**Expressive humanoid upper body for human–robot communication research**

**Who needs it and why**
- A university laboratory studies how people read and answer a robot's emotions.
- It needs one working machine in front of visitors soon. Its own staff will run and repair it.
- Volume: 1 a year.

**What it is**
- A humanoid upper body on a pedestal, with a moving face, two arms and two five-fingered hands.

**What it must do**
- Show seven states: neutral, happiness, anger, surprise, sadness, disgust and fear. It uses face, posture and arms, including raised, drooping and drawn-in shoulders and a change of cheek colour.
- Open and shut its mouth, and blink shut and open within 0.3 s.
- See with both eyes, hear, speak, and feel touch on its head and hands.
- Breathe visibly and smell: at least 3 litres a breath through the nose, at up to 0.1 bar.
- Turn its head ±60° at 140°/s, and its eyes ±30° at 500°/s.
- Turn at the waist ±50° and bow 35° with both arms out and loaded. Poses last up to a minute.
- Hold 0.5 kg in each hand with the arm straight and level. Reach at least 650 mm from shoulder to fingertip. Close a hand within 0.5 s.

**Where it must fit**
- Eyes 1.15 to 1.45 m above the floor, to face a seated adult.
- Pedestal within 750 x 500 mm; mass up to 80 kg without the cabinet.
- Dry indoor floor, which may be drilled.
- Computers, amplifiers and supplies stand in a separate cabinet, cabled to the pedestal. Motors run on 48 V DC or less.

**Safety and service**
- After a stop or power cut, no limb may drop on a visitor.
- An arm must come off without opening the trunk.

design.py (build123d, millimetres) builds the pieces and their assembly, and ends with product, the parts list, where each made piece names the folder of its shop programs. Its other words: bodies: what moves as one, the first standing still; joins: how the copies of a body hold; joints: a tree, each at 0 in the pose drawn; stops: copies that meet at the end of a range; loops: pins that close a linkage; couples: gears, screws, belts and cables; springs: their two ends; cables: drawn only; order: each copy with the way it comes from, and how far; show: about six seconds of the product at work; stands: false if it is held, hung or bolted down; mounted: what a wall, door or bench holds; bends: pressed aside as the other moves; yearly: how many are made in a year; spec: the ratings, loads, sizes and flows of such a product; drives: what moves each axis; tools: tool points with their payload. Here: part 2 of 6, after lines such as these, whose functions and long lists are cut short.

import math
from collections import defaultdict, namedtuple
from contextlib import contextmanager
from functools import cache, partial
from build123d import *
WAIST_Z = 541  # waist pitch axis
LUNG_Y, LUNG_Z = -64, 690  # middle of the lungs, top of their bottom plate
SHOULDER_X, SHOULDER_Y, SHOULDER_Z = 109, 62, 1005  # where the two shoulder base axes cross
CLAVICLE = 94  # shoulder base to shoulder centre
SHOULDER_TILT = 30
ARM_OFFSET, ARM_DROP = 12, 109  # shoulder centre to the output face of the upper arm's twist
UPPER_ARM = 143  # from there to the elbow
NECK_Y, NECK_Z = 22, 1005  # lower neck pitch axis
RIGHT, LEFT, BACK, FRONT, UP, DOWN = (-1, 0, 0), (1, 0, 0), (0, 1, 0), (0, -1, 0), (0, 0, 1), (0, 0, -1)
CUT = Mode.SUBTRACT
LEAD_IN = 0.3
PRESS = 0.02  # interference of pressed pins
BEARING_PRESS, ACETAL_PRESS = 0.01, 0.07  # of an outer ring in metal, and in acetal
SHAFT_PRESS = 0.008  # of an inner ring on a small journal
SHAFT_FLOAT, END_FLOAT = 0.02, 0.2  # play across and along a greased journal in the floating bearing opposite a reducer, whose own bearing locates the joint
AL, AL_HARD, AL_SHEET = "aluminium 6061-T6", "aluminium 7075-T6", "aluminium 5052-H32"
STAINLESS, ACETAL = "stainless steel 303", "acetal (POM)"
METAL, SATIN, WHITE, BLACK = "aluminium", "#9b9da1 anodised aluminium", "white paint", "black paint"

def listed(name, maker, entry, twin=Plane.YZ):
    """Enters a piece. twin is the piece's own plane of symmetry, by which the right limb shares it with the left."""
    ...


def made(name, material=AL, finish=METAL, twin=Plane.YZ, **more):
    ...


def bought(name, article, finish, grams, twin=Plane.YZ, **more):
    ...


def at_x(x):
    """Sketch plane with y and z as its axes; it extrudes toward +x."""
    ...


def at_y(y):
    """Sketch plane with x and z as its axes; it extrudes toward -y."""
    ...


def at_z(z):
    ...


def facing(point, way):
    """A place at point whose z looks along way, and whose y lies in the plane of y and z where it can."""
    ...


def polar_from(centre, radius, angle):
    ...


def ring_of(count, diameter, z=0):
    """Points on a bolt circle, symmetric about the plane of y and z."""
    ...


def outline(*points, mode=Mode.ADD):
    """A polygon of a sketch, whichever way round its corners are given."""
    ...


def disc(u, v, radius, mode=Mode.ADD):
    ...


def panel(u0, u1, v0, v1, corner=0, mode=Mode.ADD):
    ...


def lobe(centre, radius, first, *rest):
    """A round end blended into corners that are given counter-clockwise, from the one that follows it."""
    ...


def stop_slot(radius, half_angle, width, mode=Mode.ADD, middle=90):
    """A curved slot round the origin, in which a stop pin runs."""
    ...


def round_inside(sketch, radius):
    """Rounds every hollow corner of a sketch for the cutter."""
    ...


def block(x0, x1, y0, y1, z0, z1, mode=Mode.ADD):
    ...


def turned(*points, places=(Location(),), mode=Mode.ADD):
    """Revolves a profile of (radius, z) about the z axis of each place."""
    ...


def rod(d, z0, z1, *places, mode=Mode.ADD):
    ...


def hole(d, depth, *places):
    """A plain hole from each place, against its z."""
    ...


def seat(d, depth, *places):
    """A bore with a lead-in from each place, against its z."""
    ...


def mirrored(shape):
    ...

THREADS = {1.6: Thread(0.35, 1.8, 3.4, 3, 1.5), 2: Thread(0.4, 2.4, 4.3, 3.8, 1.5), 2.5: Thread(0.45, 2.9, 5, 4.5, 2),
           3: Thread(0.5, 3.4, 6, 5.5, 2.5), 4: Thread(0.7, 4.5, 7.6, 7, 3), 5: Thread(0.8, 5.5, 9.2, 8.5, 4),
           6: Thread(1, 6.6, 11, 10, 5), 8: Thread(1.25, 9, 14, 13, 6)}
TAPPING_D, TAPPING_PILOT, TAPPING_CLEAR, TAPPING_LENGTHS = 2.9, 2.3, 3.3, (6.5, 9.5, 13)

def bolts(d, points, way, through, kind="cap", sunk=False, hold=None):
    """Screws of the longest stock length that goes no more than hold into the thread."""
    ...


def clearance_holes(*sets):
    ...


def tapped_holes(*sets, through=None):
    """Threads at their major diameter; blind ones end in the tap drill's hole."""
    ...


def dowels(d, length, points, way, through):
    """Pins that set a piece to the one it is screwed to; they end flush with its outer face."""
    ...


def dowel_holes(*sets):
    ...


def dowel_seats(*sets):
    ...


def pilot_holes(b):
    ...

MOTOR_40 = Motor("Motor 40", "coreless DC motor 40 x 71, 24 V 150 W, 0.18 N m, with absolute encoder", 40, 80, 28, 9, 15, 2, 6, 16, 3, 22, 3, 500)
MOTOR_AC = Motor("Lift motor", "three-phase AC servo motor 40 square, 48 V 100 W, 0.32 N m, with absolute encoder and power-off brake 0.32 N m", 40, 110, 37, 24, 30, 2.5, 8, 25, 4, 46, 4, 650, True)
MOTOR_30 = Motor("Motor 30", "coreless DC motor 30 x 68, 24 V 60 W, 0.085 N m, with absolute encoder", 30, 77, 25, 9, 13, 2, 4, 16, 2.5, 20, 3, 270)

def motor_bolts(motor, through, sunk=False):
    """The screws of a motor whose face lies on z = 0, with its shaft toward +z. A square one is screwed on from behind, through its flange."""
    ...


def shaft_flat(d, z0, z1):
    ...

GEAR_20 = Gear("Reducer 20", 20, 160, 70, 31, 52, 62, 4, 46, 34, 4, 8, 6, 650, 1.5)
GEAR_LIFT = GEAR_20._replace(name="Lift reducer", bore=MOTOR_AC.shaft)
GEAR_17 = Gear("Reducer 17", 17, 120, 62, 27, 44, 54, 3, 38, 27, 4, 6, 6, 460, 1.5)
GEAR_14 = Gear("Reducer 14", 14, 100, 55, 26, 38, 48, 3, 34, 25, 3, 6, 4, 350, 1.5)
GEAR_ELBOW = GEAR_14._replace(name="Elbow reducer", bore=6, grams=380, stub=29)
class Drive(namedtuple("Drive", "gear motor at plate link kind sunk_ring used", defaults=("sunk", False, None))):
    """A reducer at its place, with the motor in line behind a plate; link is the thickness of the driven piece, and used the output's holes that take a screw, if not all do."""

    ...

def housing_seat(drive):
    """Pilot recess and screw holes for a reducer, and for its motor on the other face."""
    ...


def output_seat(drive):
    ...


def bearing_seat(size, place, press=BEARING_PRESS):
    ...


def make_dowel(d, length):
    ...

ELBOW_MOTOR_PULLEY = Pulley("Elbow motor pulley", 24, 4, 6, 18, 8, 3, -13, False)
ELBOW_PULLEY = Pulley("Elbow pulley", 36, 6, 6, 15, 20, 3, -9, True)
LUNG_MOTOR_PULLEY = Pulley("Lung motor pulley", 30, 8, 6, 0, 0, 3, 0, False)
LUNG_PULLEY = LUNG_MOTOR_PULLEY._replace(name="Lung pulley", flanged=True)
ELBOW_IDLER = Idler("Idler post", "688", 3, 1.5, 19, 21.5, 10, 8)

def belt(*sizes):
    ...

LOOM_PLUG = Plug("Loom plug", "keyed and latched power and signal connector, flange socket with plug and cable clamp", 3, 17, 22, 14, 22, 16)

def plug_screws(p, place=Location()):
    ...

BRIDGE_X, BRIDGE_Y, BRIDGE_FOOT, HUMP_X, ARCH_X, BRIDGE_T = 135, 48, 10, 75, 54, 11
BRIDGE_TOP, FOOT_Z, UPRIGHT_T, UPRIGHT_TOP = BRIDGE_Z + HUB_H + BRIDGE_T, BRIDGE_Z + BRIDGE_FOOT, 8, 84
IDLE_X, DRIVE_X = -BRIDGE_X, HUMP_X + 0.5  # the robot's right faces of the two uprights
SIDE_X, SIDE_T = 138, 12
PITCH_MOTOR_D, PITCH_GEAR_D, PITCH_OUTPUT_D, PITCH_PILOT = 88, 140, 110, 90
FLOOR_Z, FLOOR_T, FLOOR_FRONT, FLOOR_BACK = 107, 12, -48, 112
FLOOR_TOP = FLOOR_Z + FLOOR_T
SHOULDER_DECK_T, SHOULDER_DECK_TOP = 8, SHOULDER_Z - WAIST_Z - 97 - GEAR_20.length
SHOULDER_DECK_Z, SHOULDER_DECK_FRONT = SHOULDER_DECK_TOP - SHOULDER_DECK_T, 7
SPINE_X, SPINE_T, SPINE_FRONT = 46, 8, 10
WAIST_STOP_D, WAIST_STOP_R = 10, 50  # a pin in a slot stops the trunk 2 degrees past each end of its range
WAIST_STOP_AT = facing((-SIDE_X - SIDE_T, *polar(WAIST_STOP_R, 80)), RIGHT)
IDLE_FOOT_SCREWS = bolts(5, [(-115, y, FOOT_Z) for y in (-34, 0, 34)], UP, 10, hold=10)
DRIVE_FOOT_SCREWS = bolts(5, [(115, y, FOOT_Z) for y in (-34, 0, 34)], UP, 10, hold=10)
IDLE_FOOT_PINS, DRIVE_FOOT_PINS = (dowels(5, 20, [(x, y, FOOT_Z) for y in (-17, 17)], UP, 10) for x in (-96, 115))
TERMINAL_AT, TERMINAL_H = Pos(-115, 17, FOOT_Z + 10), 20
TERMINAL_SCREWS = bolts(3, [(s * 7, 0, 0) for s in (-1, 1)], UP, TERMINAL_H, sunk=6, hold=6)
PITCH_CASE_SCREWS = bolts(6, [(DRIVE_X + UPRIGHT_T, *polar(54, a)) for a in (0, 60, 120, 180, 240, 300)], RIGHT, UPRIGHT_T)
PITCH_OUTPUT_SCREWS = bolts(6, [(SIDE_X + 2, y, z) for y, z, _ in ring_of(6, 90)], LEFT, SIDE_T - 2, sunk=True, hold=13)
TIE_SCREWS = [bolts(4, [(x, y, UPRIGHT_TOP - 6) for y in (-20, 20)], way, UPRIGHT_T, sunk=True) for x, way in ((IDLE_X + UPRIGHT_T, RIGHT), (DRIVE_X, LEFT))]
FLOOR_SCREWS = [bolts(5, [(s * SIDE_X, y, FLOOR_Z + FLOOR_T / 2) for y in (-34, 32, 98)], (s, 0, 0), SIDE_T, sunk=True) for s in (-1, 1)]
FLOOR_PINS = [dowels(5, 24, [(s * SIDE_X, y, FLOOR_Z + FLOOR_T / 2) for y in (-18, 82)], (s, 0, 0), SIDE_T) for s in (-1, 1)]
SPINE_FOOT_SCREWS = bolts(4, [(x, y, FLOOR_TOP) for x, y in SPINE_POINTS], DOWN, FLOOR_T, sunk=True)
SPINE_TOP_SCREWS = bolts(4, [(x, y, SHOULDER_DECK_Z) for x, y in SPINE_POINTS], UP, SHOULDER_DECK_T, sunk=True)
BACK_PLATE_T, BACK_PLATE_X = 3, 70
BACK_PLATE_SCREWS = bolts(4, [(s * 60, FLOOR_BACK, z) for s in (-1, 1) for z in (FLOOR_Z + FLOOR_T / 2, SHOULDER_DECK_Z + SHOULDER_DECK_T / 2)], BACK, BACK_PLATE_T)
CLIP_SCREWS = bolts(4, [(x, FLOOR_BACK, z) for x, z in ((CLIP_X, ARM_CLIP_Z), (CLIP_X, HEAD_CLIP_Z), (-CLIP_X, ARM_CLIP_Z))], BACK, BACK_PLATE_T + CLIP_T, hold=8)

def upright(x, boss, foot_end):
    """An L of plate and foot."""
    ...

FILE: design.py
@made("Idle upright")
def make_idle_upright():
    with BuildPart() as plate:
        upright(IDLE_X, 56, -85)
        seat(20, UPRIGHT_T, facing((IDLE_X, 0, 0), RIGHT))
        with BuildSketch(at_x(IDLE_X)):
            stop_slot(WAIST_STOP_R, 32, WAIST_STOP_D + 0.5)
        extrude(amount=UPRIGHT_T, mode=CUT)
        clearance_holes(IDLE_FOOT_SCREWS, TIE_SCREWS[0])
        dowel_holes(IDLE_FOOT_PINS)
        tapped_holes(TERMINAL_SCREWS.moved(TERMINAL_AT), through=10)
    return plate.part


@made("Drive upright")
def make_drive_upright():
    with BuildPart() as plate:
        upright(DRIVE_X, 63, 130)
        seat(PITCH_PILOT, UPRIGHT_T, facing((DRIVE_X + UPRIGHT_T, 0, 0), LEFT))
        clearance_holes(DRIVE_FOOT_SCREWS, PITCH_CASE_SCREWS, TIE_SCREWS[1])
        dowel_holes(DRIVE_FOOT_PINS)
    return plate.part


@bought("Motor socket", "keyed motor and encoder socket, 10 pole, 15 A, surface mounting, with plug", "white plastic", 9)
def make_motor_socket():
    with BuildPart() as socket:
        block(-11.5, 11.5, -7, 7, 0, TERMINAL_H)
        clearance_holes(TERMINAL_SCREWS)
    return socket.part


@made("Waist tie")
def make_waist_tie():
    with BuildPart() as tie:
        with BuildSketch(at_y(0)) as shape:
            x0, z0 = IDLE_X + UPRIGHT_T, UPRIGHT_TOP - 12
            panel(x0, DRIVE_X, z0, UPRIGHT_TOP)
            panel(-70, 66, z0 - 18, UPRIGHT_TOP)
            panel(-58, 54, z0 - 6, UPRIGHT_TOP + 20, 6, CUT)
        extrude(amount=28, both=True)
        rod(THREADS[5].counterbore, 0, UPRIGHT_TOP - FOOT_Z, IDLE_FOOT_SCREWS.places[1], mode=CUT)  # the driver's way to the middle screw of the idle upright's foot
        tapped_holes(*TIE_SCREWS)
    return tie.part


def pivot_pin(d, seat_length, collar, collar_length, journal, fit=BEARING_PRESS):
    """A pin along z: pressed into a cheek below z = 0, then a collar for the inner ring, then the journal, which is larger than the ring's bore by fit."""
    with BuildPart() as pin:
        r, tight, top = (d + fit) / 2, (d + PRESS) / 2, collar_length + journal
        turned((0, -seat_length), (tight - LEAD_IN, -seat_length), (tight, LEAD_IN - seat_length), (tight, 0), (collar / 2, 0), (collar / 2, collar_length),
               (r, collar_length), (r, top - LEAD_IN), (r - LEAD_IN, top), (0, top))
    return pin.part


@made("Waist pin", STAINLESS, "stainless steel")
def make_waist_pin():
    return pivot_pin(20, UPRIGHT_T, 23.5, SIDE_X - BRIDGE_X + SIDE_T - 7, 7)


PITCH_ACTUATOR = "DC servo actuator with strain wave gear size 32, 160:1, 48 V 185 W, 100 N m, with encoder and power-off brake 1.5 N m"
ALONG_X = facing((0, 0, 0), LEFT)
GEAR_FACE, GEAR_SEAM, BRUSHES = DRIVE_X + UPRIGHT_T, 103, (-54, -14)


@bought("Waist pitch motor", PITCH_ACTUATOR, BLACK, 4600)
def make_waist_pitch_motor():
    with BuildPart() as motor:
        rod(PITCH_MOTOR_D, BRUSHES[1], DRIVE_X, ALONG_X)
        rod(PITCH_MOTOR_D - 6, -94, BRUSHES[1], ALONG_X)
        rod(60, -102, -94, ALONG_X)
        with BuildSketch(at_x(-94)):
            with PolarLocations(PITCH_MOTOR_D / 2 - 2.6, 16, 11.25):
                Rectangle(4, 7, mode=Mode.ADD)
        extrude(amount=BRUSHES[0] + 94)
    return motor.part


@bought("Waist pitch brush ring", PITCH_ACTUATOR, "#c9c9c4 paint", 200)
def make_waist_pitch_brush_ring():
    with BuildPart() as ring:
        inner, outer = PITCH_MOTOR_D / 2 - 3, PITCH_MOTOR_D / 2 + 0.5
        turned((inner, BRUSHES[0]), (outer, BRUSHES[0]), (outer, BRUSHES[1]), (inner, BRUSHES[1]), places=[ALONG_X])
        for angle in (0, 45, 180, 225):
            hole(20, 8, Rot(-angle, 0, 0) * facing((BRUSHES[1] - 15, -outer, 0), FRONT))
    return ring.part


@bought("Waist pitch flange", PITCH_ACTUATOR, METAL, 900, threads=PITCH_CASE_SCREWS.threads(17))
def make_waist_pitch_flange():
    with BuildPart() as flange:
        rod(PITCH_PILOT, DRIVE_X, GEAR_FACE, ALONG_X)
        rod(PITCH_GEAR_D, GEAR_FACE, GEAR_SEAM, ALONG_X)
        hole(6, 17, *PITCH_CASE_SCREWS.places)
    return flange.part


@bought("Waist pitch gear", PITCH_ACTUATOR, BLACK, 2800)
def make_waist_pitch_gear():
    with BuildPart() as gear:
        rod(PITCH_GEAR_D - 1, GEAR_SEAM, SIDE_X - 1, ALONG_X)
        rod(PITCH_OUTPUT_D + 0.2, SIDE_X - 20, SIDE_X, ALONG_X, mode=CUT)
    return gear.part


@bought("Waist pitch output", PITCH_ACTUATOR, "steel", 1300, threads=PITCH_OUTPUT_SCREWS.threads(16))
def make_waist_pitch_output():
    with BuildPart() as output:
        rod(PITCH_OUTPUT_D, SIDE_X - 19.9, SIDE_X + 2, ALONG_X)
        hole(6, 16, *PITCH_OUTPUT_SCREWS.places)
    return output.part


def trunk_side(x, boss):
    with BuildSketch(at_x(x)) as shape:
        lobe((0, 0), boss, (FLOOR_BACK, FLOOR_Z - 8), (FLOOR_BACK, FLOOR_TOP), (FLOOR_FRONT, FLOOR_TOP), (FLOOR_FRONT, 70))
        fillet(shape.vertices().sort_by_distance((FLOOR_FRONT, 70))[0], 30)
        disc(48, 78, 17, CUT)
    extrude(shape.sketch, SIDE_T)


@made("Idle side plate")
def make_idle_side_plate():
    with BuildPart() as plate:
        trunk_side(-SIDE_X - SIDE_T, 47)
        outside = facing((-SIDE_X - SIDE_T, 0, 0), RIGHT)
        bearing_seat("6804", outside)
        hole(29, SIDE_T, outside)
        hole(WAIST_STOP_D - PRESS, SIDE_T, WAIST_STOP_AT)
        clearance_holes(FLOOR_SCREWS[0])
        dowel_holes(FLOOR_PINS[0])
    return plate.part


@made("Drive side plate")
def make_drive_side_plate():
    with BuildPart() as plate:
        trunk_side(SIDE_X, 68)
        seat(PITCH_OUTPUT_D, 2, facing((SIDE_X, 0, 0), RIGHT))
        hole(60, SIDE_T, facing((SIDE_X, 0, 0), RIGHT))
        clearance_holes(FLOOR_SCREWS[1], PITCH_OUTPUT_SCREWS)
        dowel_holes(FLOOR_PINS[1])
    return plate.part


LUNG_AT = Pos(0, LUNG_Y, LUNG_Z - WAIST_Z)
LUNG_PLATE_T, LUNG_SPACER = 14, LUNG_Z - WAIST_Z - 14 - FLOOR_TOP
LUNG_FEET = [(-128, 54), (128, 54), (0, 30)]
LUNG_FOOT_SCREWS = bolts(4, [(x, y, -LUNG_PLATE_T - LUNG_SPACER) for x, y in LUNG_FEET], UP, LUNG_PLATE_T + LUNG_SPACER, sunk=True, hold=10)


@made("Trunk floor")
def make_trunk_floor():
    with BuildPart() as floor:
        with BuildSketch(at_z(FLOOR_Z)):
            panel(-SIDE_X, SIDE_X, FLOOR_FRONT, FLOOR_BACK)
            panel(-28, 28, -10, 90, 10, CUT)
            for s in (-1, 1):
                panel(s * 58, s * 116, -26, 92, 10, CUT)
        extrude(amount=FLOOR_T)
        tapped_holes(*FLOOR_SCREWS, BACK_PLATE_SCREWS.only(0, 2))
        tapped_holes(LUNG_FOOT_SCREWS.moved(LUNG_AT), through=FLOOR_T)
        clearance_holes(SPINE_FOOT_SCREWS)
        dowel_seats(*FLOOR_PINS)
    return floor.part


@made("Spine plate")
def make_spine_plate():
    with BuildPart() as plate:
        with BuildSketch(at_x(SPINE_X - SPINE_T)):
            panel(SPINE_FRONT, FLOOR_BACK, FLOOR_TOP, SHOULDER_DECK_Z)
            middle = (FLOOR_TOP + SHOULDER_DECK_Z) / 2
            for z0, z1 in ((FLOOR_TOP + 22, middle - 8), (middle + 8, SHOULDER_DECK_Z - 22)):
                panel(SPINE_FRONT + 18, FLOOR_BACK - 18, z0, z1, 12, CUT)
        extrude(amount=SPINE_T)
        tapped_holes(SPINE_FOOT_SCREWS.only(3, 4, 5), SPINE_TOP_SCREWS.only(3, 4, 5), CLIP_SCREWS.only(0, 1))
    return plate.part


@made("Back plate", AL_SHEET)
def make_back_plate():
    with BuildPart() as plate:
        with BuildSketch(at_y(FLOOR_BACK + BACK_PLATE_T)):
            panel(-BACK_PLATE_X, BACK_PLATE_X, FLOOR_Z - 2, SHOULDER_DECK_TOP + 2, 4)
            for z in (FLOOR_TOP + 55, SHOULDER_DECK_Z - 55):
                disc(0, z, 32, CUT)
        extrude(amount=BACK_PLATE_T)
        clearance_holes(BACK_PLATE_SCREWS, CLIP_SCREWS)
    return plate.part


BASE_YAW = Drive(GEAR_20, MOTOR_40, Pos(0, 0, -97), SHOULDER_DECK_T, 8)
SHOULDER_AT, NECK_AT = Pos(SHOULDER_X, SHOULDER_Y, SHOULDER_Z - WAIST_Z), Pos(0, NECK_Y, NECK_Z - WAIST_Z)
NECK_FOOT_Z, NECK_SIDE_X = SHOULDER_DECK_TOP + WAIST_Z - NECK_Z, 62
NECK_PITCH = Drive(GEAR_17, MOTOR_40, facing((NECK_SIDE_X, 0, 0), LEFT) * Rot(0, 0, 90), 7, 7)
NECK_STAND_X, NECK_PROP_X, NECK_PROP_T = NECK_SIDE_X - GEAR_17.length - 7, -61, 7
NECK_STAND_SCREWS = bolts(4, [(NECK_STAND_X + 3.5, y, NECK_FOOT_Z) for y in (-8, 10, 28)], DOWN, SHOULDER_DECK_T, sunk=True)
NECK_PROP_SCREWS = bolts(4, [(NECK_PROP_X + 3.5, y, NECK_FOOT_Z) for y in (3, 17)], DOWN, SHOULDER_DECK_T, sunk=True)
NECK_STAND_PINS, NECK_PROP_PINS = (dowels(3, 16, [(x + 3.5, y, NECK_FOOT_Z) for y in ys], DOWN, SHOULDER_DECK_T) for x, ys in ((NECK_STAND_X, (-1, 21)), (NECK_PROP_X, (-6, 26))))
LUNG_TIE_T, LUNG_BACK, LUNG_H = 6, 65, 202
LUNG_TIE_SCREWS = bolts(4, [(x, SHOULDER_DECK_FRONT, SHOULDER_DECK_Z + 4) for x in (-12, 12)], FRONT, LUNG_TIE_T, sunk=True)
LUNG_TOP_SCREWS = bolts(4, [(x, LUNG_BACK, LUNG_H + LUNG_PLATE_T / 2) for x in (-12, 12)], BACK, LUNG_TIE_T, hold=10)


@made("Shoulder deck")
def make_shoulder_deck():
    with BuildPart() as deck:
        with BuildSketch(at_z(SHOULDER_DECK_Z)):
            for s in (-1, 1):
                corners = [(s * 70, FLOOR_BACK), (0, FLOOR_BACK), (0, SHOULDER_DECK_FRONT), (s * 70, SHOULDER_DECK_FRONT)]
                lobe((s * SHOULDER_X, SHOULDER_Y), 38, *corners[::s])
            panel(-22, 20, 48, 96, 10, CUT)
        extrude(amount=SHOULDER_DECK_T)
        for s in (-1, 1):
            housing_seat(BASE_YAW._replace(at=Pos(s * SHOULDER_X, SHOULDER_Y, SHOULDER_Z - WAIST_Z) * BASE_YAW.at))
        clearance_holes(SPINE_TOP_SCREWS, NECK_STAND_SCREWS.moved(NECK_AT), NECK_PROP_SCREWS.moved(NECK_AT))
        dowel_holes(NECK_STAND_PINS.moved(NECK_AT), NECK_PROP_PINS.moved(NECK_AT))
        tapped_holes(LUNG_TIE_SCREWS, BACK_PLATE_SCREWS.only(1, 3))
    return deck.part


@made("Lung tie")
def make_lung_tie():
    with BuildPart() as tie:
        with BuildSketch(at_y(SHOULDER_DECK_FRONT)):
            panel(-20, 20, SHOULDER_DECK_Z - 2, LUNG_Z - WAIST_Z + LUNG_H + LUNG_PLATE_T, 3)
        extrude(amount=LUNG_TIE_T)
        clearance_holes(LUNG_TIE_SCREWS, LUNG_TOP_SCREWS.moved(LUNG_AT))
    return tie.part


# ================================================================ lungs
# Origin: midway between the cylinders, in the top of the bottom plate.
CYLINDER_X, CYLINDER_D, CYLINDER_BORE, CYLINDER_SEAT = 80, 120, 112, 3
CYLINDER_END_D, CYLINDER_STOCK_BORE, TUBE_GROOVE = 119, 110, 7  # bore and ends are turned true; the upper end stands in a groove of the lid
LID_SEAL_BORE, LID_SEAL_CORD, LID_SEAL_GROOVE, LID_SEAL_DROP, LID_SEAL_LEAD = 116.7, 1.5, 2, 2.5, 0.9
LUNG_CAP_D, LUNG_CAP_T, GUIDE_FOOT_D, GUIDE_FOOT_FLANGE, GUIDE_FOOT_L = 34, 1.5, 11, 18, 9
LUNG_BELT_SET = 1.5  # stool and shaft frame slide so far each way, which tightens both belts
LUNG_R = LUNG_BACK
BALL_SCREW_X, BALL_SCREW_D, BALL_SCREW_LEAD, GUIDE_X, GUIDE_D = 57, 10, 4, 101, 8
PISTON_Z, PISTON_T, NUT_D, NUT_FLANGE, NUT_L = 94, 9, 18, 34, 23
LUNG_MOTOR_Y, STOOL_H, STOOL_T = -31.3, 36, 5  # 65 mm from each ball screw, for belts of 190
TIE_RODS = [(s * 26, t * 52) for s in (-1, 1) for t in (-1, 1)]
LUNG_BELT_ZS, SHELF_Z, FRAME_FRONT = (-19, -28), -34, -60
FITTING_Y, FITTING_TURN, FITTING_H, PORT_D = 0, 40, 22, 14
TIE_ROD_SCREWS = [bolts(3, [(x, y, z) for x, y in TIE_RODS], way, LUNG_PLATE_T, sunk=True) for z, way in ((0, DOWN), (LUNG_H, UP))]
STOOL_SCREWS = bolts(3, [(s * 17, LUNG_MOTOR_Y, 0) for s in (-1, 1)], DOWN, LUNG_PLATE_T, sunk=5)
SHAFT_FRAME_SCREWS = bolts(3, [(s * 17, FRAME_FRONT + 5, -LUNG_PLATE_T) for s in (-1, 1)], UP, LUNG_PLATE_T, sunk=5)
LUNG_MOTOR_AT = facing((0, LUNG_MOTOR_Y, STOOL_H), DOWN)
LUNG_MOTOR_SCREWS = motor_bolts(MOTOR_40, STOOL_T).moved(LUNG_MOTOR_AT)
NUT_SCREWS = bolts(3, [(BALL_SCREW_X - CYLINDER_X, y, 0) for y in (-13, 13)], DOWN, 4, hold=6)
LUNG_CAP_AT = Pos(BALL_SCREW_X, 0, -CYLINDER_SEAT - LUNG_CAP_T)
LUNG_CAP_SCREWS = bolts(2, ring_of(4, 26), UP, LUNG_CAP_T, "countersunk")
CHEST_FOOT_Y, CHEST_FOOT_X, CHEST_FOOT_T, LUNG_TOP = 35, 14, 9, LUNG_H + LUNG_PLATE_T
CHEST_FOOT_SCREWS = bolts(3, [(x, CHEST_FOOT_Y - 22, LUNG_TOP) for x in (-7, 7)], UP, CHEST_FOOT_T, sunk=True, hold=8)


def lung_plate(z):
    with BuildSketch(at_z(z)) as shape:
        panel(-CYLINDER_X, CYLINDER_X, 4 - LUNG_R, LUNG_R)
        for s in (-1, 1):
            disc(s * CYLINDER_X, 0, LUNG_R)
            panel(0, s * (CYLINDER_X + LUNG_R - 4), 0, LUNG_R, 8)
        round_inside(shape, 12)
    extrude(shape.sketch, LUNG_PLATE_T)


@made("Lung bottom plate", ACETAL, "white plastic")
def make_lung_bottom_plate():
    with BuildPart() as plate:
        lung_plate(-LUNG_PLATE_T)
        for s in (-1, 1):
            cap = Pos(s * BALL_SCREW_X, 0, LUNG_CAP_AT.position.Z)
            seat(CYLINDER_END_D + 0.1, CYLINDER_SEAT, Pos(s * CYLINDER_X, 0))
            rod(LUNG_CAP_D + 0.4, 0, LUNG_CAP_T, cap, mode=CUT)
            bearing_seat("688", cap, ACETAL_PRESS)
            hole(13, LUNG_PLATE_T, Pos(s * BALL_SCREW_X, 0))
            tapped_holes(LUNG_CAP_SCREWS.moved(cap))
            hole(GUIDE_FOOT_FLANGE + 0.4, LUNG_CAP_T, Pos(s * GUIDE_X, 0, -CYLINDER_SEAT))
            seat(GUIDE_FOOT_D - ACETAL_PRESS, GUIDE_FOOT_L - LUNG_CAP_T, Pos(s * GUIDE_X, 0, LUNG_CAP_AT.position.Z))
            hole(16, LUNG_PLATE_T, Pos(s * CYLINDER_X, 34))  # vent under the piston
        hole(12, LUNG_PLATE_T, Pos(0, LUNG_MOTOR_Y))
        clearance_holes(TIE_ROD_SCREWS[0], LUNG_FOOT_SCREWS.moved(Pos(0, 0, LUNG_SPACER))._replace(through=LUNG_PLATE_T))
        for screws in (STOOL_SCREWS, SHAFT_FRAME_SCREWS):
            for width, depth in ((THREADS[3].clearance, LUNG_PLATE_T), (THREADS[3].counterbore, screws.sunk)):
                with BuildSketch(*[place * Pos(0, 0, LUNG_PLATE_T) for place in screws.places]):
                    SlotCenterToCenter(2 * LUNG_BELT_SET, width, rotation=90)
                extrude(amount=-depth, mode=CUT)
    return plate.part


@made("Lung bearing cap", finish="#26242a anodised aluminium")
def make_lung_bearing_cap():
    with BuildPart() as cap:
        turned((7, 0), (LUNG_CAP_D / 2, 0), (LUNG_CAP_D / 2, LUNG_CAP_T), (7, LUNG_CAP_T))
        clearance_holes(LUNG_CAP_SCREWS)
    return cap.part


@bought("Guide foot", "flanged steel bush 8 x 11 x 9, flange 18", "blackened steel", 5)
def make_guide_foot():
    with BuildPart() as foot:
        bore, r, flange = (GUIDE_D - PRESS) / 2, GUIDE_FOOT_D / 2, GUIDE_FOOT_FLANGE / 2
        turned((bore, 0), (flange, 0), (flange, -LUNG_CAP_T), (r, -LUNG_CAP_T), (r, -GUIDE_FOOT_L), (bore, -GUIDE_FOOT_L))
    return foot.part


@made("Lung top plate", ACETAL, "white plastic")
def make_lung_top_plate():
    with BuildPart() as plate:
        lung_plate(LUNG_H)
        for s in (-1, 1):
            under, wall = facing((s * CYLINDER_X, 0, LUNG_H), DOWN), (CYLINDER_END_D + 0.1) / 2
            with BuildSketch(under):
                Circle(wall)
                Circle(CYLINDER_BORE / 2 - 1, mode=CUT)
            extrude(amount=-TUBE_GROOVE, mode=CUT)
            turned((0, 0), (wall + LID_SEAL_LEAD, 0), (wall, -LID_SEAL_LEAD), (wall, -CYLINDER_SEAT), (0, -CYLINDER_SEAT), places=[under], mode=CUT)
            bearing_seat("688", facing((s * BALL_SCREW_X, 0, LUNG_H + CYLINDER_SEAT), DOWN), ACETAL_PRESS)
            hole(13, 6, facing((s * BALL_SCREW_X, 0, LUNG_H + CYLINDER_SEAT), DOWN))
            seat(GUIDE_D, 7, facing((s * GUIDE_X, 0, LUNG_H + CYLINDER_SEAT), DOWN))
            hole(PORT_D, LUNG_PLATE_T, Pos(s * CYLINDER_X, FITTING_Y, LUNG_TOP))
        clearance_holes(TIE_ROD_SCREWS[1])
        tapped_holes(LUNG_TOP_SCREWS, CHEST_FOOT_SCREWS)
    return plate.part


CYLINDER_L = LUNG_H + CYLINDER_SEAT + TUBE_GROOVE
LID_SEAL_Z = CYLINDER_L - LID_SEAL_DROP
CYLINDER_OUTLINE = [(CYLINDER_BORE / 2 + 1, 0), (CYLINDER_END_D / 2, 0), (CYLINDER_END_D / 2, CYLINDER_SEAT + 1), (CYLINDER_D / 2, CYLINDER_SEAT + 1.5),
                    (CYLINDER_D / 2, CYLINDER_L - TUBE_GROOVE - 1.5), (CYLINDER_END_D / 2, CYLINDER_L - TUBE_GROOVE - 1), (CYLINDER_END_D / 2, CYLINDER_L),
                    (CYLINDER_BORE / 2, CYLINDER_L), (CYLINDER_BORE / 2, 1)]


@made("Lung cylinder", "acrylic", "clear")
def make_lung_cylinder():
    """Its O-ring seals on the wall of the lid's groove, and so needs no pressure from the lid."""
    with BuildPart() as tube:
        root, z0, z1 = LID_SEAL_BORE / 2, LID_SEAL_Z - LID_SEAL_GROOVE / 2, LID_SEAL_Z + LID_SEAL_GROOVE / 2
        turned(*CYLINDER_OUTLINE)
        turned((root, z0), (CYLINDER_D, z0), (CYLINDER_D, z1), (root, z1), mode=CUT)
    return tube.part


SEAL_BORE, SEAL_CORD = 106.6, 3


@made("Piston", ACETAL, "#e6e0cc plastic", Plane.XZ)
def make_piston():
    with BuildPart() as piston:
        r, root = CYLINDER_BORE / 2 - 0.3, SEAL_BORE / 2
        turned((0, 0), (r, 0), (r, 2.5), (root, 2.5), (root, 6.5), (r, 6.5), (r, PISTON_T), (0, PISTON_T))
        hole(NUT_D, PISTON_T, Pos(BALL_SCREW_X - CYLINDER_X, 0, PISTON_T))
        seat(10, PISTON_T, Pos(GUIDE_X - CYLINDER_X, 0, PISTON_T))
        tapped_holes(NUT_SCREWS)
    return piston.part


def make_o_ring(bore, cord):
    with BuildPart() as seal:
        Torus((bore + cord) / 2, cord / 2)
    return seal.part


for name, bore, cord in (("Piston seal", SEAL_BORE, SEAL_CORD), ("Lid seal", LID_SEAL_BORE, LID_SEAL_CORD)):
    listed(name, partial(make_o_ring, bore, cord), {"bought": f"ORING {bore}x{cord}", "finish": "#e6dcb4 rubber"})


@bought("Piston bush", "plain bearing bush 8 x 10 x 25", "bronze", 5)
def make_piston_bush():
    with BuildPart() as bush:
        turned((GUIDE_D / 2 + 0.02, -6.5), (5.03, -6.5), (5.03, 18.5), (GUIDE_D / 2 + 0.02, 18.5))
    return bush.part


BALL_SCREW = "ball screw 10 x 4 with flanged, wiper-sealed nut, ends machined"


@bought("Ball screw", BALL_SCREW, "steel", 135)
def make_ball_screw():
    with BuildPart() as screw:
        rod(8, -33, LUNG_H + CYLINDER_SEAT + 5)
        rod(8 + SHAFT_PRESS, LUNG_CAP_AT.position.Z - 5, LUNG_H + CYLINDER_SEAT + 5)
        rod(BALL_SCREW_D, LUNG_CAP_AT.position.Z, LUNG_H + CYLINDER_SEAT)
        shaft_flat(8, -33, -LUNG_PLATE_T)
    return screw.part


@bought("Ball nut", BALL_SCREW, "steel", 45)
def make_ball_nut():
    with BuildPart() as nut:
        rod(NUT_D, 0, NUT_L - 4)
        with BuildSketch():
            Circle(NUT_FLANGE / 2)
            Rectangle(NUT_D + 2, NUT_FLANGE, mode=Mode.INTERSECT)
        extrude(amount=-4)
        rod(BALL_SCREW_D + 0.1, -4, NUT_L, mode=CUT)
        clearance_holes(NUT_SCREWS.moved(Pos(CYLINDER_X - BALL_SCREW_X, 0)))
    return nut.part


@bought("Guide rod", "ground stainless shaft 8 h6 x 222", "stainless steel", 88)
def make_guide_rod():
    return make_dowel(GUIDE_D, 222)


@made("Lung tie rod")
def make_lung_tie_rod():
    with BuildPart() as tie_rod:
        rod(6, 0, LUNG_H)
        for screws in TIE_ROD_SCREWS:
            tapped_holes(screws.only(0).within(Pos(*TIE_RODS[0])))
    return tie_rod.part


@made("Lung spacer")
def make_lung_spacer():
    with BuildPart() as spacer:
        turned((2.25, 0), (6, 0), (6, LUNG_SPACER), (2.25, LUNG_SPACER))
    return spacer.part


@made("Lung motor stool")
def make_lung_motor_stool():
    with BuildPart() as stool:
        with BuildSketch(at_y(LUNG_MOTOR_Y)):
            panel(-20, 20, 0, STOOL_H)
            panel(-14, 14, -10, STOOL_H - STOOL_T, mode=CUT)
        extrude(amount=16, both=True)
        hole(MOTOR_40.pilot, STOOL_T, Pos(0, LUNG_MOTOR_Y, STOOL_H))
        clearance_holes(LUNG_MOTOR_SCREWS)
        tapped_holes(STOOL_SCREWS)
    return stool.part


COUPLING_Z, COUPLING_L, COUPLING_D = 8, 18, 14
COUPLING_SCREWS = [(COUPLING_Z + 4, 8), (COUPLING_Z + COUPLING_L - 3, MOTOR_40.shaft)]


@bought("Coupling", "rigid set-screw coupling 14 x 18, bores 6 and 8", METAL, 6,
        threads=[{"male": False, "d": 3, "pitch": 0.5, "from": [0, d / 2, z], "to": [0, COUPLING_D / 2, z]} for z, d in COUPLING_SCREWS])
def make_coupling():
    with BuildPart() as coupling:
        rod(COUPLING_D, COUPLING_Z, COUPLING_Z + COUPLING_L)
        rod(MOTOR_40.shaft, COUPLING_Z, COUPLING_Z + COUPLING_L, mode=CUT)
        rod(8, COUPLING_Z, COUPLING_Z + 9, mode=CUT)
        rod(3, 0, COUPLING_D, *[facing((0, 0, z), BACK) for z, _ in COUPLING_SCREWS], mode=CUT)
    return coupling.part


@made("Lung shaft", STAINLESS, "stainless steel")
def make_lung_shaft():
    with BuildPart() as shaft:
        z0, z1, journal = SHELF_Z - 5, COUPLING_Z + 9, (8 + SHAFT_PRESS) / 2
        turned((0, z0), (3.7, z0), (journal, z0 + LEAD_IN), (journal, SHELF_Z), (4, SHELF_Z + 0.5), (4, z1 - LEAD_IN), (3.7, z1), (0, z1))
        shaft_flat(8, SHELF_Z + 1, z1)
    return shaft.part

@made("Lung shaft frame")
def make_lung_shaft_frame():
    with BuildPart() as frame:
        with BuildSketch(at_y(FRAME_FRONT + 10)):
            panel(-20, 20, -58, -LUNG_PLATE_T)
            panel(-14, 14, SHELF_Z, 0, 5.2, CUT)
            panel(-14, 14, -53, SHELF_Z - 7, 2, CUT)
        extrude(amount=10)
        block(-12, 12, FRAME_FRONT, LUNG_MOTOR_Y + 12, SHELF_Z - 7, SHELF_Z)
        bearing_seat("688", Pos(0, LUNG_MOTOR_Y, SHELF_Z))
        hole(13, 7, Pos(0, LUNG_MOTOR_Y, SHELF_Z))
        tapped_holes(SHAFT_FRAME_SCREWS)
    return frame.part


belt("Lung belt", LUNG_MOTOR_PULLEY, LUNG_PULLEY, math.hypot(BALL_SCREW_X, LUNG_MOTOR_Y))
FITTING_AT = Pos(CYLINDER_X, FITTING_Y, LUNG_TOP) * Rot(0, 0, FITTING_TURN)
FITTING = "push-in elbow fitting M10 x 1 for 8 mm hose"


@bought("Air fitting stud", FITTING, "brass", 9, threads=[{"male": True, "d": 10, "pitch": 1, "from": [0, 0, 0], "to": [0, 0, -7]}])
def make_air_fitting_stud():
    with BuildPart() as stud:
        with BuildSketch():
            RegularPolygon(8.5, 6, major_radius=False)
        extrude(amount=6)
        rod(10, -7, 0)
        rod(6, -7, 6, mode=CUT)
    return stud.part


@bought("Port insert", "knurled brass press-in insert M10 x 1 x 10", "brass", 6, threads=[{"male": False, "d": 10, "pitch": 1, "from": [0, 0, 0], "to": [0, 0, -10]}])
def make_port_insert():
    with BuildPart() as insert:
        r = (PORT_D + ACETAL_PRESS) / 2
        turned((5, 0), (r, 0), (r, LEAD_IN - 10), (r - LEAD_IN, -10), (5, -10))
    return insert.part


@bought("Air elbow", FITTING, "black plastic", 8)
def make_air_elbow():
    with BuildPart() as elbow:
        mouth = facing((0, 0, FITTING_H), BACK)
        rod(17, 6, FITTING_H + 8)
        turned((0, 0), (7, 0), (7, 24), (5.5, 24), (5.5, 26), (7.5, 26), (7.5, 28), (0, 28), places=[mouth])
        rod(6, 6, FITTING_H + 3, mode=CUT)
        rod(6, 0, 14, mouth, mode=CUT)
        rod(8.2, 14, 28, mouth, mode=CUT)
    return elbow.part


# ---------------------------------------------------------------- chest
CHEST_BRACKET_T, CHEST_H, CHEST_TOP_X, CHEST_BOTTOM_X, CHEST_WALL, CHEST_RIM = 4, 150, 110, 77, 2.5, 9
CHEST_BRACKET_SCREWS = bolts(3, [(x, CHEST_FOOT_Y, LUNG_TOP + z) for x in (-7, 7) for z in (15, 24)], FRONT, 4, "countersunk", hold=4)
CHEST_SCREWS = bolts(TAPPING_D, [(x, CHEST_FOOT_Y, LUNG_TOP + CHEST_H - 22) for x in (-52, 52)], BACK, CHEST_BRACKET_T, "tapping", hold=5.5)
CHEST_FACE, HOSE_X = CHEST_FOOT_Y - 8, 52


@made("Chest foot")
def make_chest_foot():
    with BuildPart() as foot:
        block(-CHEST_FOOT_X, CHEST_FOOT_X, CHEST_FOOT_Y - 30, CHEST_FOOT_Y, LUNG_TOP, LUNG_TOP + CHEST_FOOT_T)
        block(-CHEST_FOOT_X, CHEST_FOOT_X, CHEST_FOOT_Y - 4, CHEST_FOOT_Y, LUNG_TOP, LUNG_TOP + 30)
        clearance_holes(CHEST_FOOT_SCREWS, CHEST_BRACKET_SCREWS)
    return foot.part


@made("Chest bracket", AL_SHEET)
def make_chest_bracket():
    with BuildPart() as bracket:
        with BuildSketch(at_y(CHEST_FOOT_Y + CHEST_BRACKET_T)) as shape:
            top = LUNG_TOP + CHEST_H - 6
            panel(-CHEST_FOOT_X, CHEST_FOOT_X, LUNG_TOP + 1, top)
            panel(-62, 62, top - 28, top)
            round_inside(shape, 10)
            disc(0, top + 4, 15, CUT)
        extrude(amount=CHEST_BRACKET_T)
        tapped_holes(CHEST_BRACKET_SCREWS, through=CHEST_BRACKET_T)
        clearance_holes(CHEST_SCREWS)
    return bracket.part


@made("Chest cover", "PA12", WHITE)
def make_chest_cover():
    with BuildPart() as cover:
        z0, z1, back = LUNG_TOP + 1, LUNG_TOP + CHEST_H, CHEST_FACE + CHEST_RIM
        corners = lambda wall: [(s * (x - wall), z) for s, x, z in ((-1, CHEST_BOTTOM_X, z0), (1, CHEST_BOTTOM_X, z0), (1, CHEST_TOP_X, z1 - wall), (-1, CHEST_TOP_X, z1 - wall))]
        with BuildSketch(at_y(back)) as shape:
            outline(*corners(0))
            fillet(shape.vertices().group_by(Axis.Y)[-1], 4)
        extrude(amount=CHEST_RIM)
        with BuildSketch(at_y(back)):
            outline(*corners(CHEST_WALL))
        extrude(amount=CHEST_RIM - CHEST_WALL, mode=CUT)
        for s in (-1, 1):  # the two straps that run back over the shoulder bases
            for x, y, z in ((CHEST_TOP_X - 11, CHEST_FACE + 2, z1 - 2.5), (CHEST_TOP_X - 9, back + 25, z1 + 3), (CHEST_TOP_X + 7, back + 122, z1 + 15)):
                with BuildSketch(at_y(y)):
                    panel(s * x - 8, s * x + 8, z - 2, z + 2)
            loft(ruled=True)
        rod(8, CHEST_FACE + 1 - CHEST_FOOT_Y, 0, *CHEST_SCREWS.places)
        pilot_holes(CHEST_SCREWS)
        with BuildSketch(at_y(back + 1)):
            disc(0, z1 + 1, 14)
            panel(-CHEST_FOOT_X - 0.5, CHEST_FOOT_X + 0.5, LUNG_TOP, LUNG_TOP + 30.5)
            for s in (-1, 1):
                panel(s * (HOSE_X - 10), s * (HOSE_X + 13), LUNG_TOP + FITTING_H - 7, LUNG_TOP + FITTING_H + 7, 6)
        extrude(amount=CHEST_RIM + 2, mode=CUT)
    return cover.part


# ================================================================ shoulder base
# The arm is drawn as the left one: +x is outward. Origin: where the base's yaw and lift axes cross.
PLATE_T, ARM_Y = 8, 69  # the front faces of fork and shoulder lie at -ARM_Y
FORK_FLOOR_Z, FORK_X, CRADLE_Y = BASE_YAW.at.position.Z, 31, 47
LIFT = Drive(GEAR_LIFT, MOTOR_AC, facing((0, CRADLE_Y + PLATE_T, 0), FRONT), PLATE_T, PLATE_T)
FORK_BACK = CRADLE_Y + PLATE_T + GEAR_20.length
FORK_SCREWS = [bolts(3, [(x, y, FORK_FLOOR_Z + PLATE_T / 2) for x in (-pitch, 0, pitch)], way, PLATE_T, sunk=True)
               for y, way, pitch in ((PLATE_T - ARM_Y, FRONT, 22), (FORK_BACK, BACK, 16))]
FORK_PINS = dowels(4, 16, [(x, FORK_BACK, FORK_FLOOR_Z + PLATE_T / 2) for x in (-25, 25)], BACK, PLATE_T)
FORK_FRONT_PINS = dowels(3, 16, [(x, PLATE_T - ARM_Y, FORK_FLOOR_Z + PLATE_T / 2) for x in (-27.5, 27.5)], FRONT, PLATE_T)
FORK_PLUG_AT = facing((0, FORK_BACK + PLATE_T, -81), BACK)
HUB_D, HUB_T = 35, 2
HUB_AT = facing((0, HUB_T - ARM_Y, 0), FRONT)
HUB_SCREWS = bolts(2, ring_of(4, 28), UP, HUB_T, "countersunk", hold=4).moved(HUB_AT)


def hub_seat():
    """The seat of a 6801 bearing and its cap in a front plate."""
    face = facing((0, -ARM_Y, 0), FRONT)
    hole(HUB_D, HUB_T, face)
    bearing_seat("6801", HUB_AT)
    hole(19, PLATE_T, face)
    tapped_holes(HUB_SCREWS, through=PLATE_T - HUB_T)


@made("Bearing cap", STAINLESS, "stainless steel")
def make_bearing_cap():
    with BuildPart() as cap:
        turned((6.3, 0.5), (9, 0.5), (9, 0), (HUB_D / 2 - 0.1, 0), (HUB_D / 2 - 0.1, HUB_T), (6.3, HUB_T))
        clearance_holes(HUB_SCREWS.within(HUB_AT))
    return cap.part


@made("Fork floor", AL_HARD)
def make_fork_floor():
    with BuildPart() as floor:
        with BuildSketch(at_z(FORK_FLOOR_Z)):
            panel(-FORK_X, FORK_X, PLATE_T - ARM_Y, FORK_BACK)
            disc(0, 52, 15, CUT)
        extrude(amount=PLATE_T)
        output_seat(BASE_YAW)
        tapped_holes(*FORK_SCREWS)
        dowel_seats(FORK_PINS, FORK_FRONT_PINS)
    return floor.part


@made("Left fork front plate", AL_HARD)
def make_left_fork_front_plate():
    with BuildPart() as plate:
        with BuildSketch(at_y(PLATE_T - ARM_Y)):
            lobe((0, 0), 22, (-FORK_X, FORK_FLOOR_Z), (FORK_X, FORK_FLOOR_Z))
            panel(-60, -HUB_D / 2 - 1.3, -36, 40, 14, CUT)  # clears the neck when the shoulder swings forward
        extrude(amount=PLATE_T)
        hub_seat()
        clearance_holes(FORK_SCREWS[0])
        dowel_holes(FORK_FRONT_PINS)
    return plate.part


@made("Right fork front plate", AL_HARD)
def make_right_fork_front_plate():
    return mirrored(make_left_fork_front_plate())


@made("Fork rear plate", AL_HARD)
def make_fork_rear_plate():
    with BuildPart() as plate:
        with BuildSketch(at_y(FORK_BACK + PLATE_T)) as shape:
            Circle(45)
            panel(-FORK_X, FORK_X, FORK_FLOOR_Z, 0)
            round_inside(shape, 12)
            disc(0, -62, 12, CUT)
        extrude(amount=PLATE_T)
        housing_seat(LIFT)
        clearance_holes(FORK_SCREWS[1])
        dowel_holes(FORK_PINS)
        tapped_holes(plug_screws(LOOM_PLUG, FORK_PLUG_AT), through=PLATE_T)
    return plate.part


# ---------------------------------------------------------------- cradle and roll bracket
# Origin: in the output face of the shoulder's pitch reducer, with z along the tilted axis.
ROLL_H, FLANGE_X, MOTOR_PLATE_T, ROLL_BASE_X, ROLL_CHEEK_T = 31, 34, 7, 22, 6
PITCH_AT = Pos(CLAVICLE, 0, 0) * Rot(0, 90 - SHOULDER_TILT, 0) * Pos(0, 0, -ROLL_H)
PITCH = Drive(GEAR_17, MOTOR_40, Location(), MOTOR_PLATE_T, PLATE_T)
LIFT_X, _, LIFT_Z = PITCH_AT.inverse().position
FLANGE_Z = -GEAR_17.length - MOTOR_PLATE_T
CRADLE_SCREWS = [bolts(3, [(x, s * CRADLE_Y, FLANGE_Z + MOTOR_PLATE_T / 2) for x in (-pitch, 0, pitch)], (0, s, 0), PLATE_T, sunk=s > 0) for s, pitch in ((-1, 26), (1, 18))]
CRADLE_PINS = dowels(3, 16, [(x, CRADLE_Y, FLANGE_Z + MOTOR_PLATE_T / 2) for x in (-29, 29)], BACK, PLATE_T)
CRADLE_FRONT_PINS = dowels(3, 16, [(x, -CRADLE_Y, FLANGE_Z + MOTOR_PLATE_T / 2) for x in (-20, 20)], FRONT, PLATE_T)
ROLL = Drive(GEAR_17, MOTOR_40, facing((0, ARM_Y - PLATE_T, ROLL_H), BACK), MOTOR_PLATE_T, PLATE_T)
ROLL_BACK, ROLL_FRONT = ARM_Y - PLATE_T - GEAR_17.length - MOTOR_PLATE_T, PLATE_T + 1 + ROLL_CHEEK_T - ARM_Y
ROLL_ENDS = ((ROLL_FRONT, FRONT, ROLL_CHEEK_T), (ROLL_BACK, BACK, MOTOR_PLATE_T))
ROLL_SCREWS = [bolts(3, [(x, y, PLATE_T / 2) for x in (-9, 9)], way, t, sunk=True) for y, way, t in ROLL_ENDS]
ROLL_PINS = [dowels(3, 12, [(x, y, PLATE_T / 2) for x in (-17.5, 17.5)], way, t) for y, way, t in ROLL_ENDS]


@made("Cradle flange", AL_HARD)
def make_cradle_flange():
    with BuildPart() as flange:
        block(-FLANGE_X, FLANGE_X, -CRADLE_Y, CRADLE_Y, FLANGE_Z, FLANGE_Z + MOTOR_PLATE_T)
        housing_seat(PITCH)
        tapped_holes(*CRADLE_SCREWS)
        dowel_seats(CRADLE_PINS, CRADLE_FRONT_PINS)
    return flange.part


def cradle_cheek(y, boss):
    with BuildSketch(at_y(y)) as shape:
        top = FLANGE_Z + MOTOR_PLATE_T + 1
        lobe((LIFT_X, LIFT_Z), boss, (FLANGE_X, FLANGE_Z - 2), (FLANGE_X, top), (-24, top))
    extrude(shape.sketch, PLATE_T)


@made("Cradle front cheek", AL_HARD, twin=at_y(-CRADLE_Y - PLATE_T / 2))
def make_cradle_front_cheek():
    with BuildPart() as cheek:
        cradle_cheek(-CRADLE_Y, 20)
        hole(12, PLATE_T, facing((LIFT_X, -CRADLE_Y, LIFT_Z), BACK))
        clearance_holes(CRADLE_SCREWS[0])
        dowel_holes(CRADLE_FRONT_PINS)
    return cheek.part


@made("Left cradle rear cheek", AL_HARD)
def make_left_cradle_rear_cheek():
    with BuildPart() as cheek:
        cradle_cheek(CRADLE_Y + PLATE_T, 28)
        output_seat(LIFT.within(PITCH_AT))
        clearance_holes(CRADLE_SCREWS[1])
        dowel_holes(CRADLE_PINS)
    return cheek.part


@made("Right cradle rear cheek", AL_HARD)
def make_right_cradle_rear_cheek():
    return mirrored(make_left_cradle_rear_cheek())


@made("Cradle pin", STAINLESS, "stainless steel")
def make_cradle_pin():
    return pivot_pin(12, PLATE_T, 14.5, ARM_Y - CRADLE_Y - 2 * PLATE_T + 1, 7, -SHAFT_FLOAT)


@made("Shoulder pin", STAINLESS, "stainless steel")
def make_shoulder_pin():
    return pivot_pin(12, ROLL_CHEEK_T, 14.5, 2, 7, -SHAFT_FLOAT)


@made("Roll base", AL_HARD)
def make_roll_base():
    with BuildPart() as base:
        block(-ROLL_BASE_X, ROLL_BASE_X, ROLL_FRONT, ROLL_BACK, 0, PLATE_T)
        output_seat(PITCH)
        tapped_holes(ROLL_SCREWS[0], ROLL_SCREWS[1]._replace(length=10))
        dowel_seats(*ROLL_PINS)
    return base.part


@made("Roll motor plate", AL_HARD)
def make_roll_motor_plate():
    with BuildPart() as plate:
        with BuildSketch(at_y(ROLL_BACK + MOTOR_PLATE_T)):
            lobe((0, ROLL_H), 32, (-ROLL_BASE_X, 0), (ROLL_BASE_X, 0))
            panel(-40, 40, -10, 0, mode=CUT)
        extrude(amount=MOTOR_PLATE_T)
        housing_seat(ROLL)
        clearance_holes(ROLL_SCREWS[1])
        dowel_holes(ROLL_PINS[1])
    return plate.part


@made("Roll cheek", AL_HARD)
def make_roll_cheek():
    with BuildPart() as cheek:
        with BuildSketch(at_y(ROLL_FRONT)):
            lobe((0, ROLL_H), 16, (-ROLL_BASE_X, 0), (ROLL_BASE_X, 0))
        extrude(amount=ROLL_CHEEK_T)
        seat(12, ROLL_CHEEK_T, facing((0, ROLL_FRONT - ROLL_CHEEK_T, ROLL_H), FRONT))
        clearance_holes(ROLL_SCREWS[0])
        dowel_holes(ROLL_PINS[0])
    return cheek.part


# ---------------------------------------------------------------- shoulder plates
# Origin: the shoulder's centre.
SHOULDER_R, SHOULDER_W = 42, 58
SHOULDER_IN, SHOULDER_OUT = ARM_OFFSET - SHOULDER_W / 2, ARM_OFFSET + SHOULDER_W / 2
ROLL_OUTPUT = ROLL._replace(at=facing((0, ARM_Y - PLATE_T, 0), BACK))
UPPER_ARM_AT = Pos(ARM_OFFSET, 0, -ARM_DROP)
ARM_TWIST = Drive(GEAR_14, MOTOR_30, Location(), MOTOR_PLATE_T, PLATE_T)
SHOULDER_FLOOR_SCREWS = [bolts(3, [(ARM_OFFSET + x, s * (ARM_Y - PLATE_T / 2), PLATE_T - ARM_DROP) for x in (-20, 0, 20)], DOWN, PLATE_T, sunk=True) for s in (-1, 1)]
SHOULDER_FLOOR_PINS = [dowels(3, 16, [(ARM_OFFSET + x, s * (ARM_Y - PLATE_T / 2), PLATE_T - ARM_DROP) for x in (-25.5, 25.5)], DOWN, PLATE_T) for s in (-1, 1)]


def shoulder_plate(y):
    with BuildSketch(at_y(y)) as shape:
        Circle(SHOULDER_R)
        panel(SHOULDER_IN, SHOULDER_OUT, PLATE_T - ARM_DROP, 0)
        round_inside(shape, 6)
    extrude(shape.sketch, PLATE_T)


@made("Left shoulder front plate", AL_HARD)
def make_left_shoulder_front_plate():
    with BuildPart() as plate:
        shoulder_plate(PLATE_T - ARM_Y)
        hub_seat()
        tapped_holes(SHOULDER_FLOOR_SCREWS[0])
        dowel_seats(SHOULDER_FLOOR_PINS[0])
    return plate.part


@made("Right shoulder front plate", AL_HARD)
def make_right_shoulder_front_plate():
    return mirrored(make_left_shoulder_front_plate())


@made("Left shoulder rear plate", AL_HARD)
def make_left_shoulder_rear_plate():
    with BuildPart() as plate:
        shoulder_plate(ARM_Y)
        output_seat(ROLL_OUTPUT)
        hole(30, PLATE_T, facing((ARM_OFFSET, ARM_Y, -64), BACK))
        tapped_holes(SHOULDER_FLOOR_SCREWS[1])
        dowel_seats(SHOULDER_FLOOR_PINS[1])
    return plate.part


@made("Right shoulder rear plate", AL_HARD)
def make_right_shoulder_rear_plate():
    return mirrored(make_left_shoulder_rear_plate())


@made("Shoulder floor", AL_HARD, twin=Plane.XZ)
def make_shoulder_floor():
    with BuildPart() as floor:
        with BuildSketch(at_z(-ARM_DROP)):
            panel(SHOULDER_IN, SHOULDER_OUT, -ARM_Y, ARM_Y)
            for s in (-1, 1):
                panel(ARM_OFFSET - 17, ARM_OFFSET + 17, s * 31, s * 53, 6, CUT)
        extrude(amount=PLATE_T)
        output_seat(ARM_TWIST._replace(at=UPPER_ARM_AT))
        clearance_holes(*SHOULDER_FLOOR_SCREWS)
        dowel_holes(*SHOULDER_FLOOR_PINS)
    return floor.part


# ================================================================ upper arm
# Origin: in the output face of the upper arm's twist.
ARM_X, ARM_SIDE_T, ARM_R = 26, 6, 32
ARM_TOP, ARM_FRONT, ARM_BACK = -GEAR_14.length, -2, 30
ELBOW_R, ELBOW_MOTOR_Y, ELBOW_MOTOR_Z, ELBOW_BELT_X = 31, 48, -75.5, ARM_X + ARM_SIDE_T + ELBOW_IDLER.height
ARM_COVER_ZS, ARM_COVER_T, ARM_COVER_BACK = (-105, -35), 1, 12
ELBOW_AT = Pos(0, 0, -UPPER_ARM)
ELBOW = Drive(GEAR_ELBOW, None, facing((ARM_X - GEAR_14.length, 0, -UPPER_ARM), RIGHT), ARM_SIDE_T, 9, "cap")
ELBOW_MOTOR_AT = facing((ARM_X, ELBOW_MOTOR_Y, ELBOW_MOTOR_Z), LEFT)
PULLEY_SLEEVE_D, PULLEY_SLEEVE_L, PULLEY_SLEEVE_BORE, PULLEY_SLEEVE_FLANGE = 15, 14.5, 10, 2
PULLEY_SLEEVE_AT = ELBOW_MOTOR_AT * Pos(0, 0, ARM_SIDE_T)
ELBOW_MOTOR_SCREWS = motor_bolts(MOTOR_30, ARM_SIDE_T + PULLEY_SLEEVE_FLANGE).moved(ELBOW_MOTOR_AT)
ARM_SIDE_SCREWS = [bolts(3, [(s * ARM_X, y, ARM_TOP - MOTOR_PLATE_T / 2) for y in (8, 21.5)], (s, 0, 0), ARM_SIDE_T, "button", hold=6) for s in (-1, 1)]
ARM_SIDE_PINS = [dowels(3, 12, [(s * ARM_X, y, ARM_TOP - MOTOR_PLATE_T / 2) for y in (2, 27)], (s, 0, 0), ARM_SIDE_T) for s in (-1, 1)]  # they take the elbow's torque
ARM_PLUG_AT = facing((-ARM_R, 21.5, -58), RIGHT)
ARM_COVER_SCREWS = [bolts(2.5, [(s * ARM_R, 6, z) for z in (ARM_COVER_ZS[0] + 8, ARM_COVER_ZS[1] - 8)], (s, 0, 0), ARM_COVER_T, "button", hold=5) for s in (-1, 1)]
ELBOW_SPAN = math.hypot(ELBOW_MOTOR_Y, ELBOW_MOTOR_Z + UPPER_ARM)
ELBOW_BELT_AT = Pos(ELBOW_BELT_X, 0, -UPPER_ARM) * Rot(math.degrees(math.atan2(ELBOW_MOTOR_Z + UPPER_ARM, ELBOW_MOTOR_Y)), 0, 0) * ALONG_X
ELBOW_BELT = belt("Elbow belt", ELBOW_PULLEY, ELBOW_MOTOR_PULLEY, ELBOW_SPAN, ELBOW_IDLER, (8.8, 50))


@made("Pulley sleeve")
def make_pulley_sleeve():
    """Its bearing takes the belt's pull off the elbow motor's shaft. It shares the motor's pilot hole and screws."""
    with BuildPart() as sleeve:
        bore, r, spigot, flange = PULLEY_SLEEVE_BORE / 2, PULLEY_SLEEVE_D / 2, MOTOR_30.pilot / 2 - 0.01, MOTOR_30.circle / 2 + 3
        turned((bore, -2), (spigot - LEAD_IN, -2), (spigot, LEAD_IN - 2), (spigot, 0), (flange, 0), (flange, PULLEY_SLEEVE_FLANGE), (r, PULLEY_SLEEVE_FLANGE),
               (r, PULLEY_SLEEVE_L), (bore, PULLEY_SLEEVE_L))
        bearing_seat("MR128", Pos(0, 0, PULLEY_SLEEVE_L))
        clearance_holes(ELBOW_MOTOR_SCREWS.within(PULLEY_SLEEVE_AT))
        rod(3.6, 0, r, facing((0, 0, ELBOW_IDLER.height + ELBOW_MOTOR_PULLEY.screw_z), BACK), mode=CUT)  # the way to the pulley's set screw
    return sleeve.part


@made("Upper arm plate", AL_HARD)
def make_upper_arm_plate():
    with BuildPart() as plate:
        with BuildSketch(at_z(ARM_TOP)):
            Circle(ARM_R)
            panel(-40, 40, ARM_FRONT - 2, 40, mode=CUT)
            panel(-ARM_X, ARM_X, ARM_FRONT - 3, ARM_BACK)
        extrude(amount=-MOTOR_PLATE_T)
        housing_seat(ARM_TWIST)
        tapped_holes(*ARM_SIDE_SCREWS)
        dowel_seats(*ARM_SIDE_PINS)
    return plate.part


def upper_arm_side(x, motor_lobe):
    with BuildSketch(at_x(x)) as shape:
        elbow = (0, -UPPER_ARM)
        disc(*elbow, ELBOW_R)
        if motor_lobe:
            motor = (ELBOW_MOTOR_Y, ELBOW_MOTOR_Z)
            lobe(motor, 19, (ARM_BACK, ARM_TOP), (ARM_FRONT, ARM_TOP), (ARM_FRONT, -UPPER_ARM), polar_from(elbow, ELBOW_R, -25))
        else:
            panel(ARM_FRONT, ARM_BACK, -UPPER_ARM, ARM_TOP)
        round_inside(shape, 6)
    extrude(shape.sketch, ARM_SIDE_T)


@made("Left upper arm outer plate", AL_HARD)
def make_left_upper_arm_outer_plate():
    with BuildPart() as plate:
        upper_arm_side(ARM_X, True)
        housing_seat(ELBOW)
        seat(MOTOR_30.pilot, ARM_SIDE_T, ELBOW_MOTOR_AT * Rot(180, 0, 0))
        clearance_holes(ARM_SIDE_SCREWS[1], ELBOW_MOTOR_SCREWS)
        dowel_holes(ARM_SIDE_PINS[1])
        tapped_holes(ARM_COVER_SCREWS[1], ELBOW_BELT.idler_screw().moved(ELBOW_BELT_AT), through=ARM_SIDE_T)
    return plate.part


@made("Right upper arm outer plate", AL_HARD)
def make_right_upper_arm_outer_plate():
    return mirrored(make_left_upper_arm_outer_plate())


@made("Left upper arm inner plate", AL_HARD)
def make_left_upper_arm_inner_plate():
    with BuildPart() as plate:
        upper_arm_side(-ARM_R, False)
        inside = facing((-ARM_X, 0, -UPPER_ARM), LEFT)
        bearing_seat("6801", inside)  # the bearing is shut in between the seat's floor and the collar of the elbow pin
        hole(19, ARM_SIDE_T, inside)
        clearance_holes(ARM_SIDE_SCREWS[0])
        dowel_holes(ARM_SIDE_PINS[0])
        tapped_holes(ARM_COVER_SCREWS[0], plug_screws(LOOM_PLUG, ARM_PLUG_AT), through=ARM_SIDE_T)
    return plate.part


@made("Right upper arm inner plate", AL_HARD)
def make_right_upper_arm_inner_plate():
    return mirrored(make_left_upper_arm_inner_plate())


@made("Upper arm cover", AL_SHEET, "#85878b anodised aluminium")
def make_upper_arm_cover():
    with BuildPart() as cover:
        with BuildSketch(at_z(ARM_COVER_ZS[0])):
            for r, mode in ((ARM_R + ARM_COVER_T, Mode.ADD), (ARM_R, CUT)):
                with Locations((0, 20)):
                    SlotCenterToCenter(40, 2 * r, rotation=90, mode=mode)
            panel(-40, 40, ARM_COVER_BACK, 80, mode=CUT)
        extrude(amount=ARM_COVER_ZS[1] - ARM_COVER_ZS[0])
        clearance_holes(*ARM_COVER_SCREWS)
    return cover.part


# ================================================================ forearm
# Origin: the middle of the elbow.
DRUM_X, DRUM_WEB, CAP_TOP, CAP_SEAM, CAP_BOTTOM, CAP_FLOOR = 25.5, 6, -60, -87, -93, 5
FOREARM_R, SLEEVE_WALL, SLEEVE_END, SCOOP_Y = 39, 1.6, -182.5, -12.5
SLEEVE_ROWS = [(FOREARM_R, CAP_SEAM), (FOREARM_R, -97), (38, -120), (35.2, -148), (32.6, -166), (26, SLEEVE_END)]
STANDOFF_L, FINGER_PLATE_T, FINGER_PLATE_R, FINGER_MOTOR_CIRCLE = 55, 5, 32.5, 47
FINGER_PLATE_Z = CAP_BOTTOM - STANDOFF_L
STANDOFF_ANGLES, STANDOFF_R = (270, 54, 126), 28.5
ELBOW_OUTPUT = ELBOW.within(ELBOW_AT)
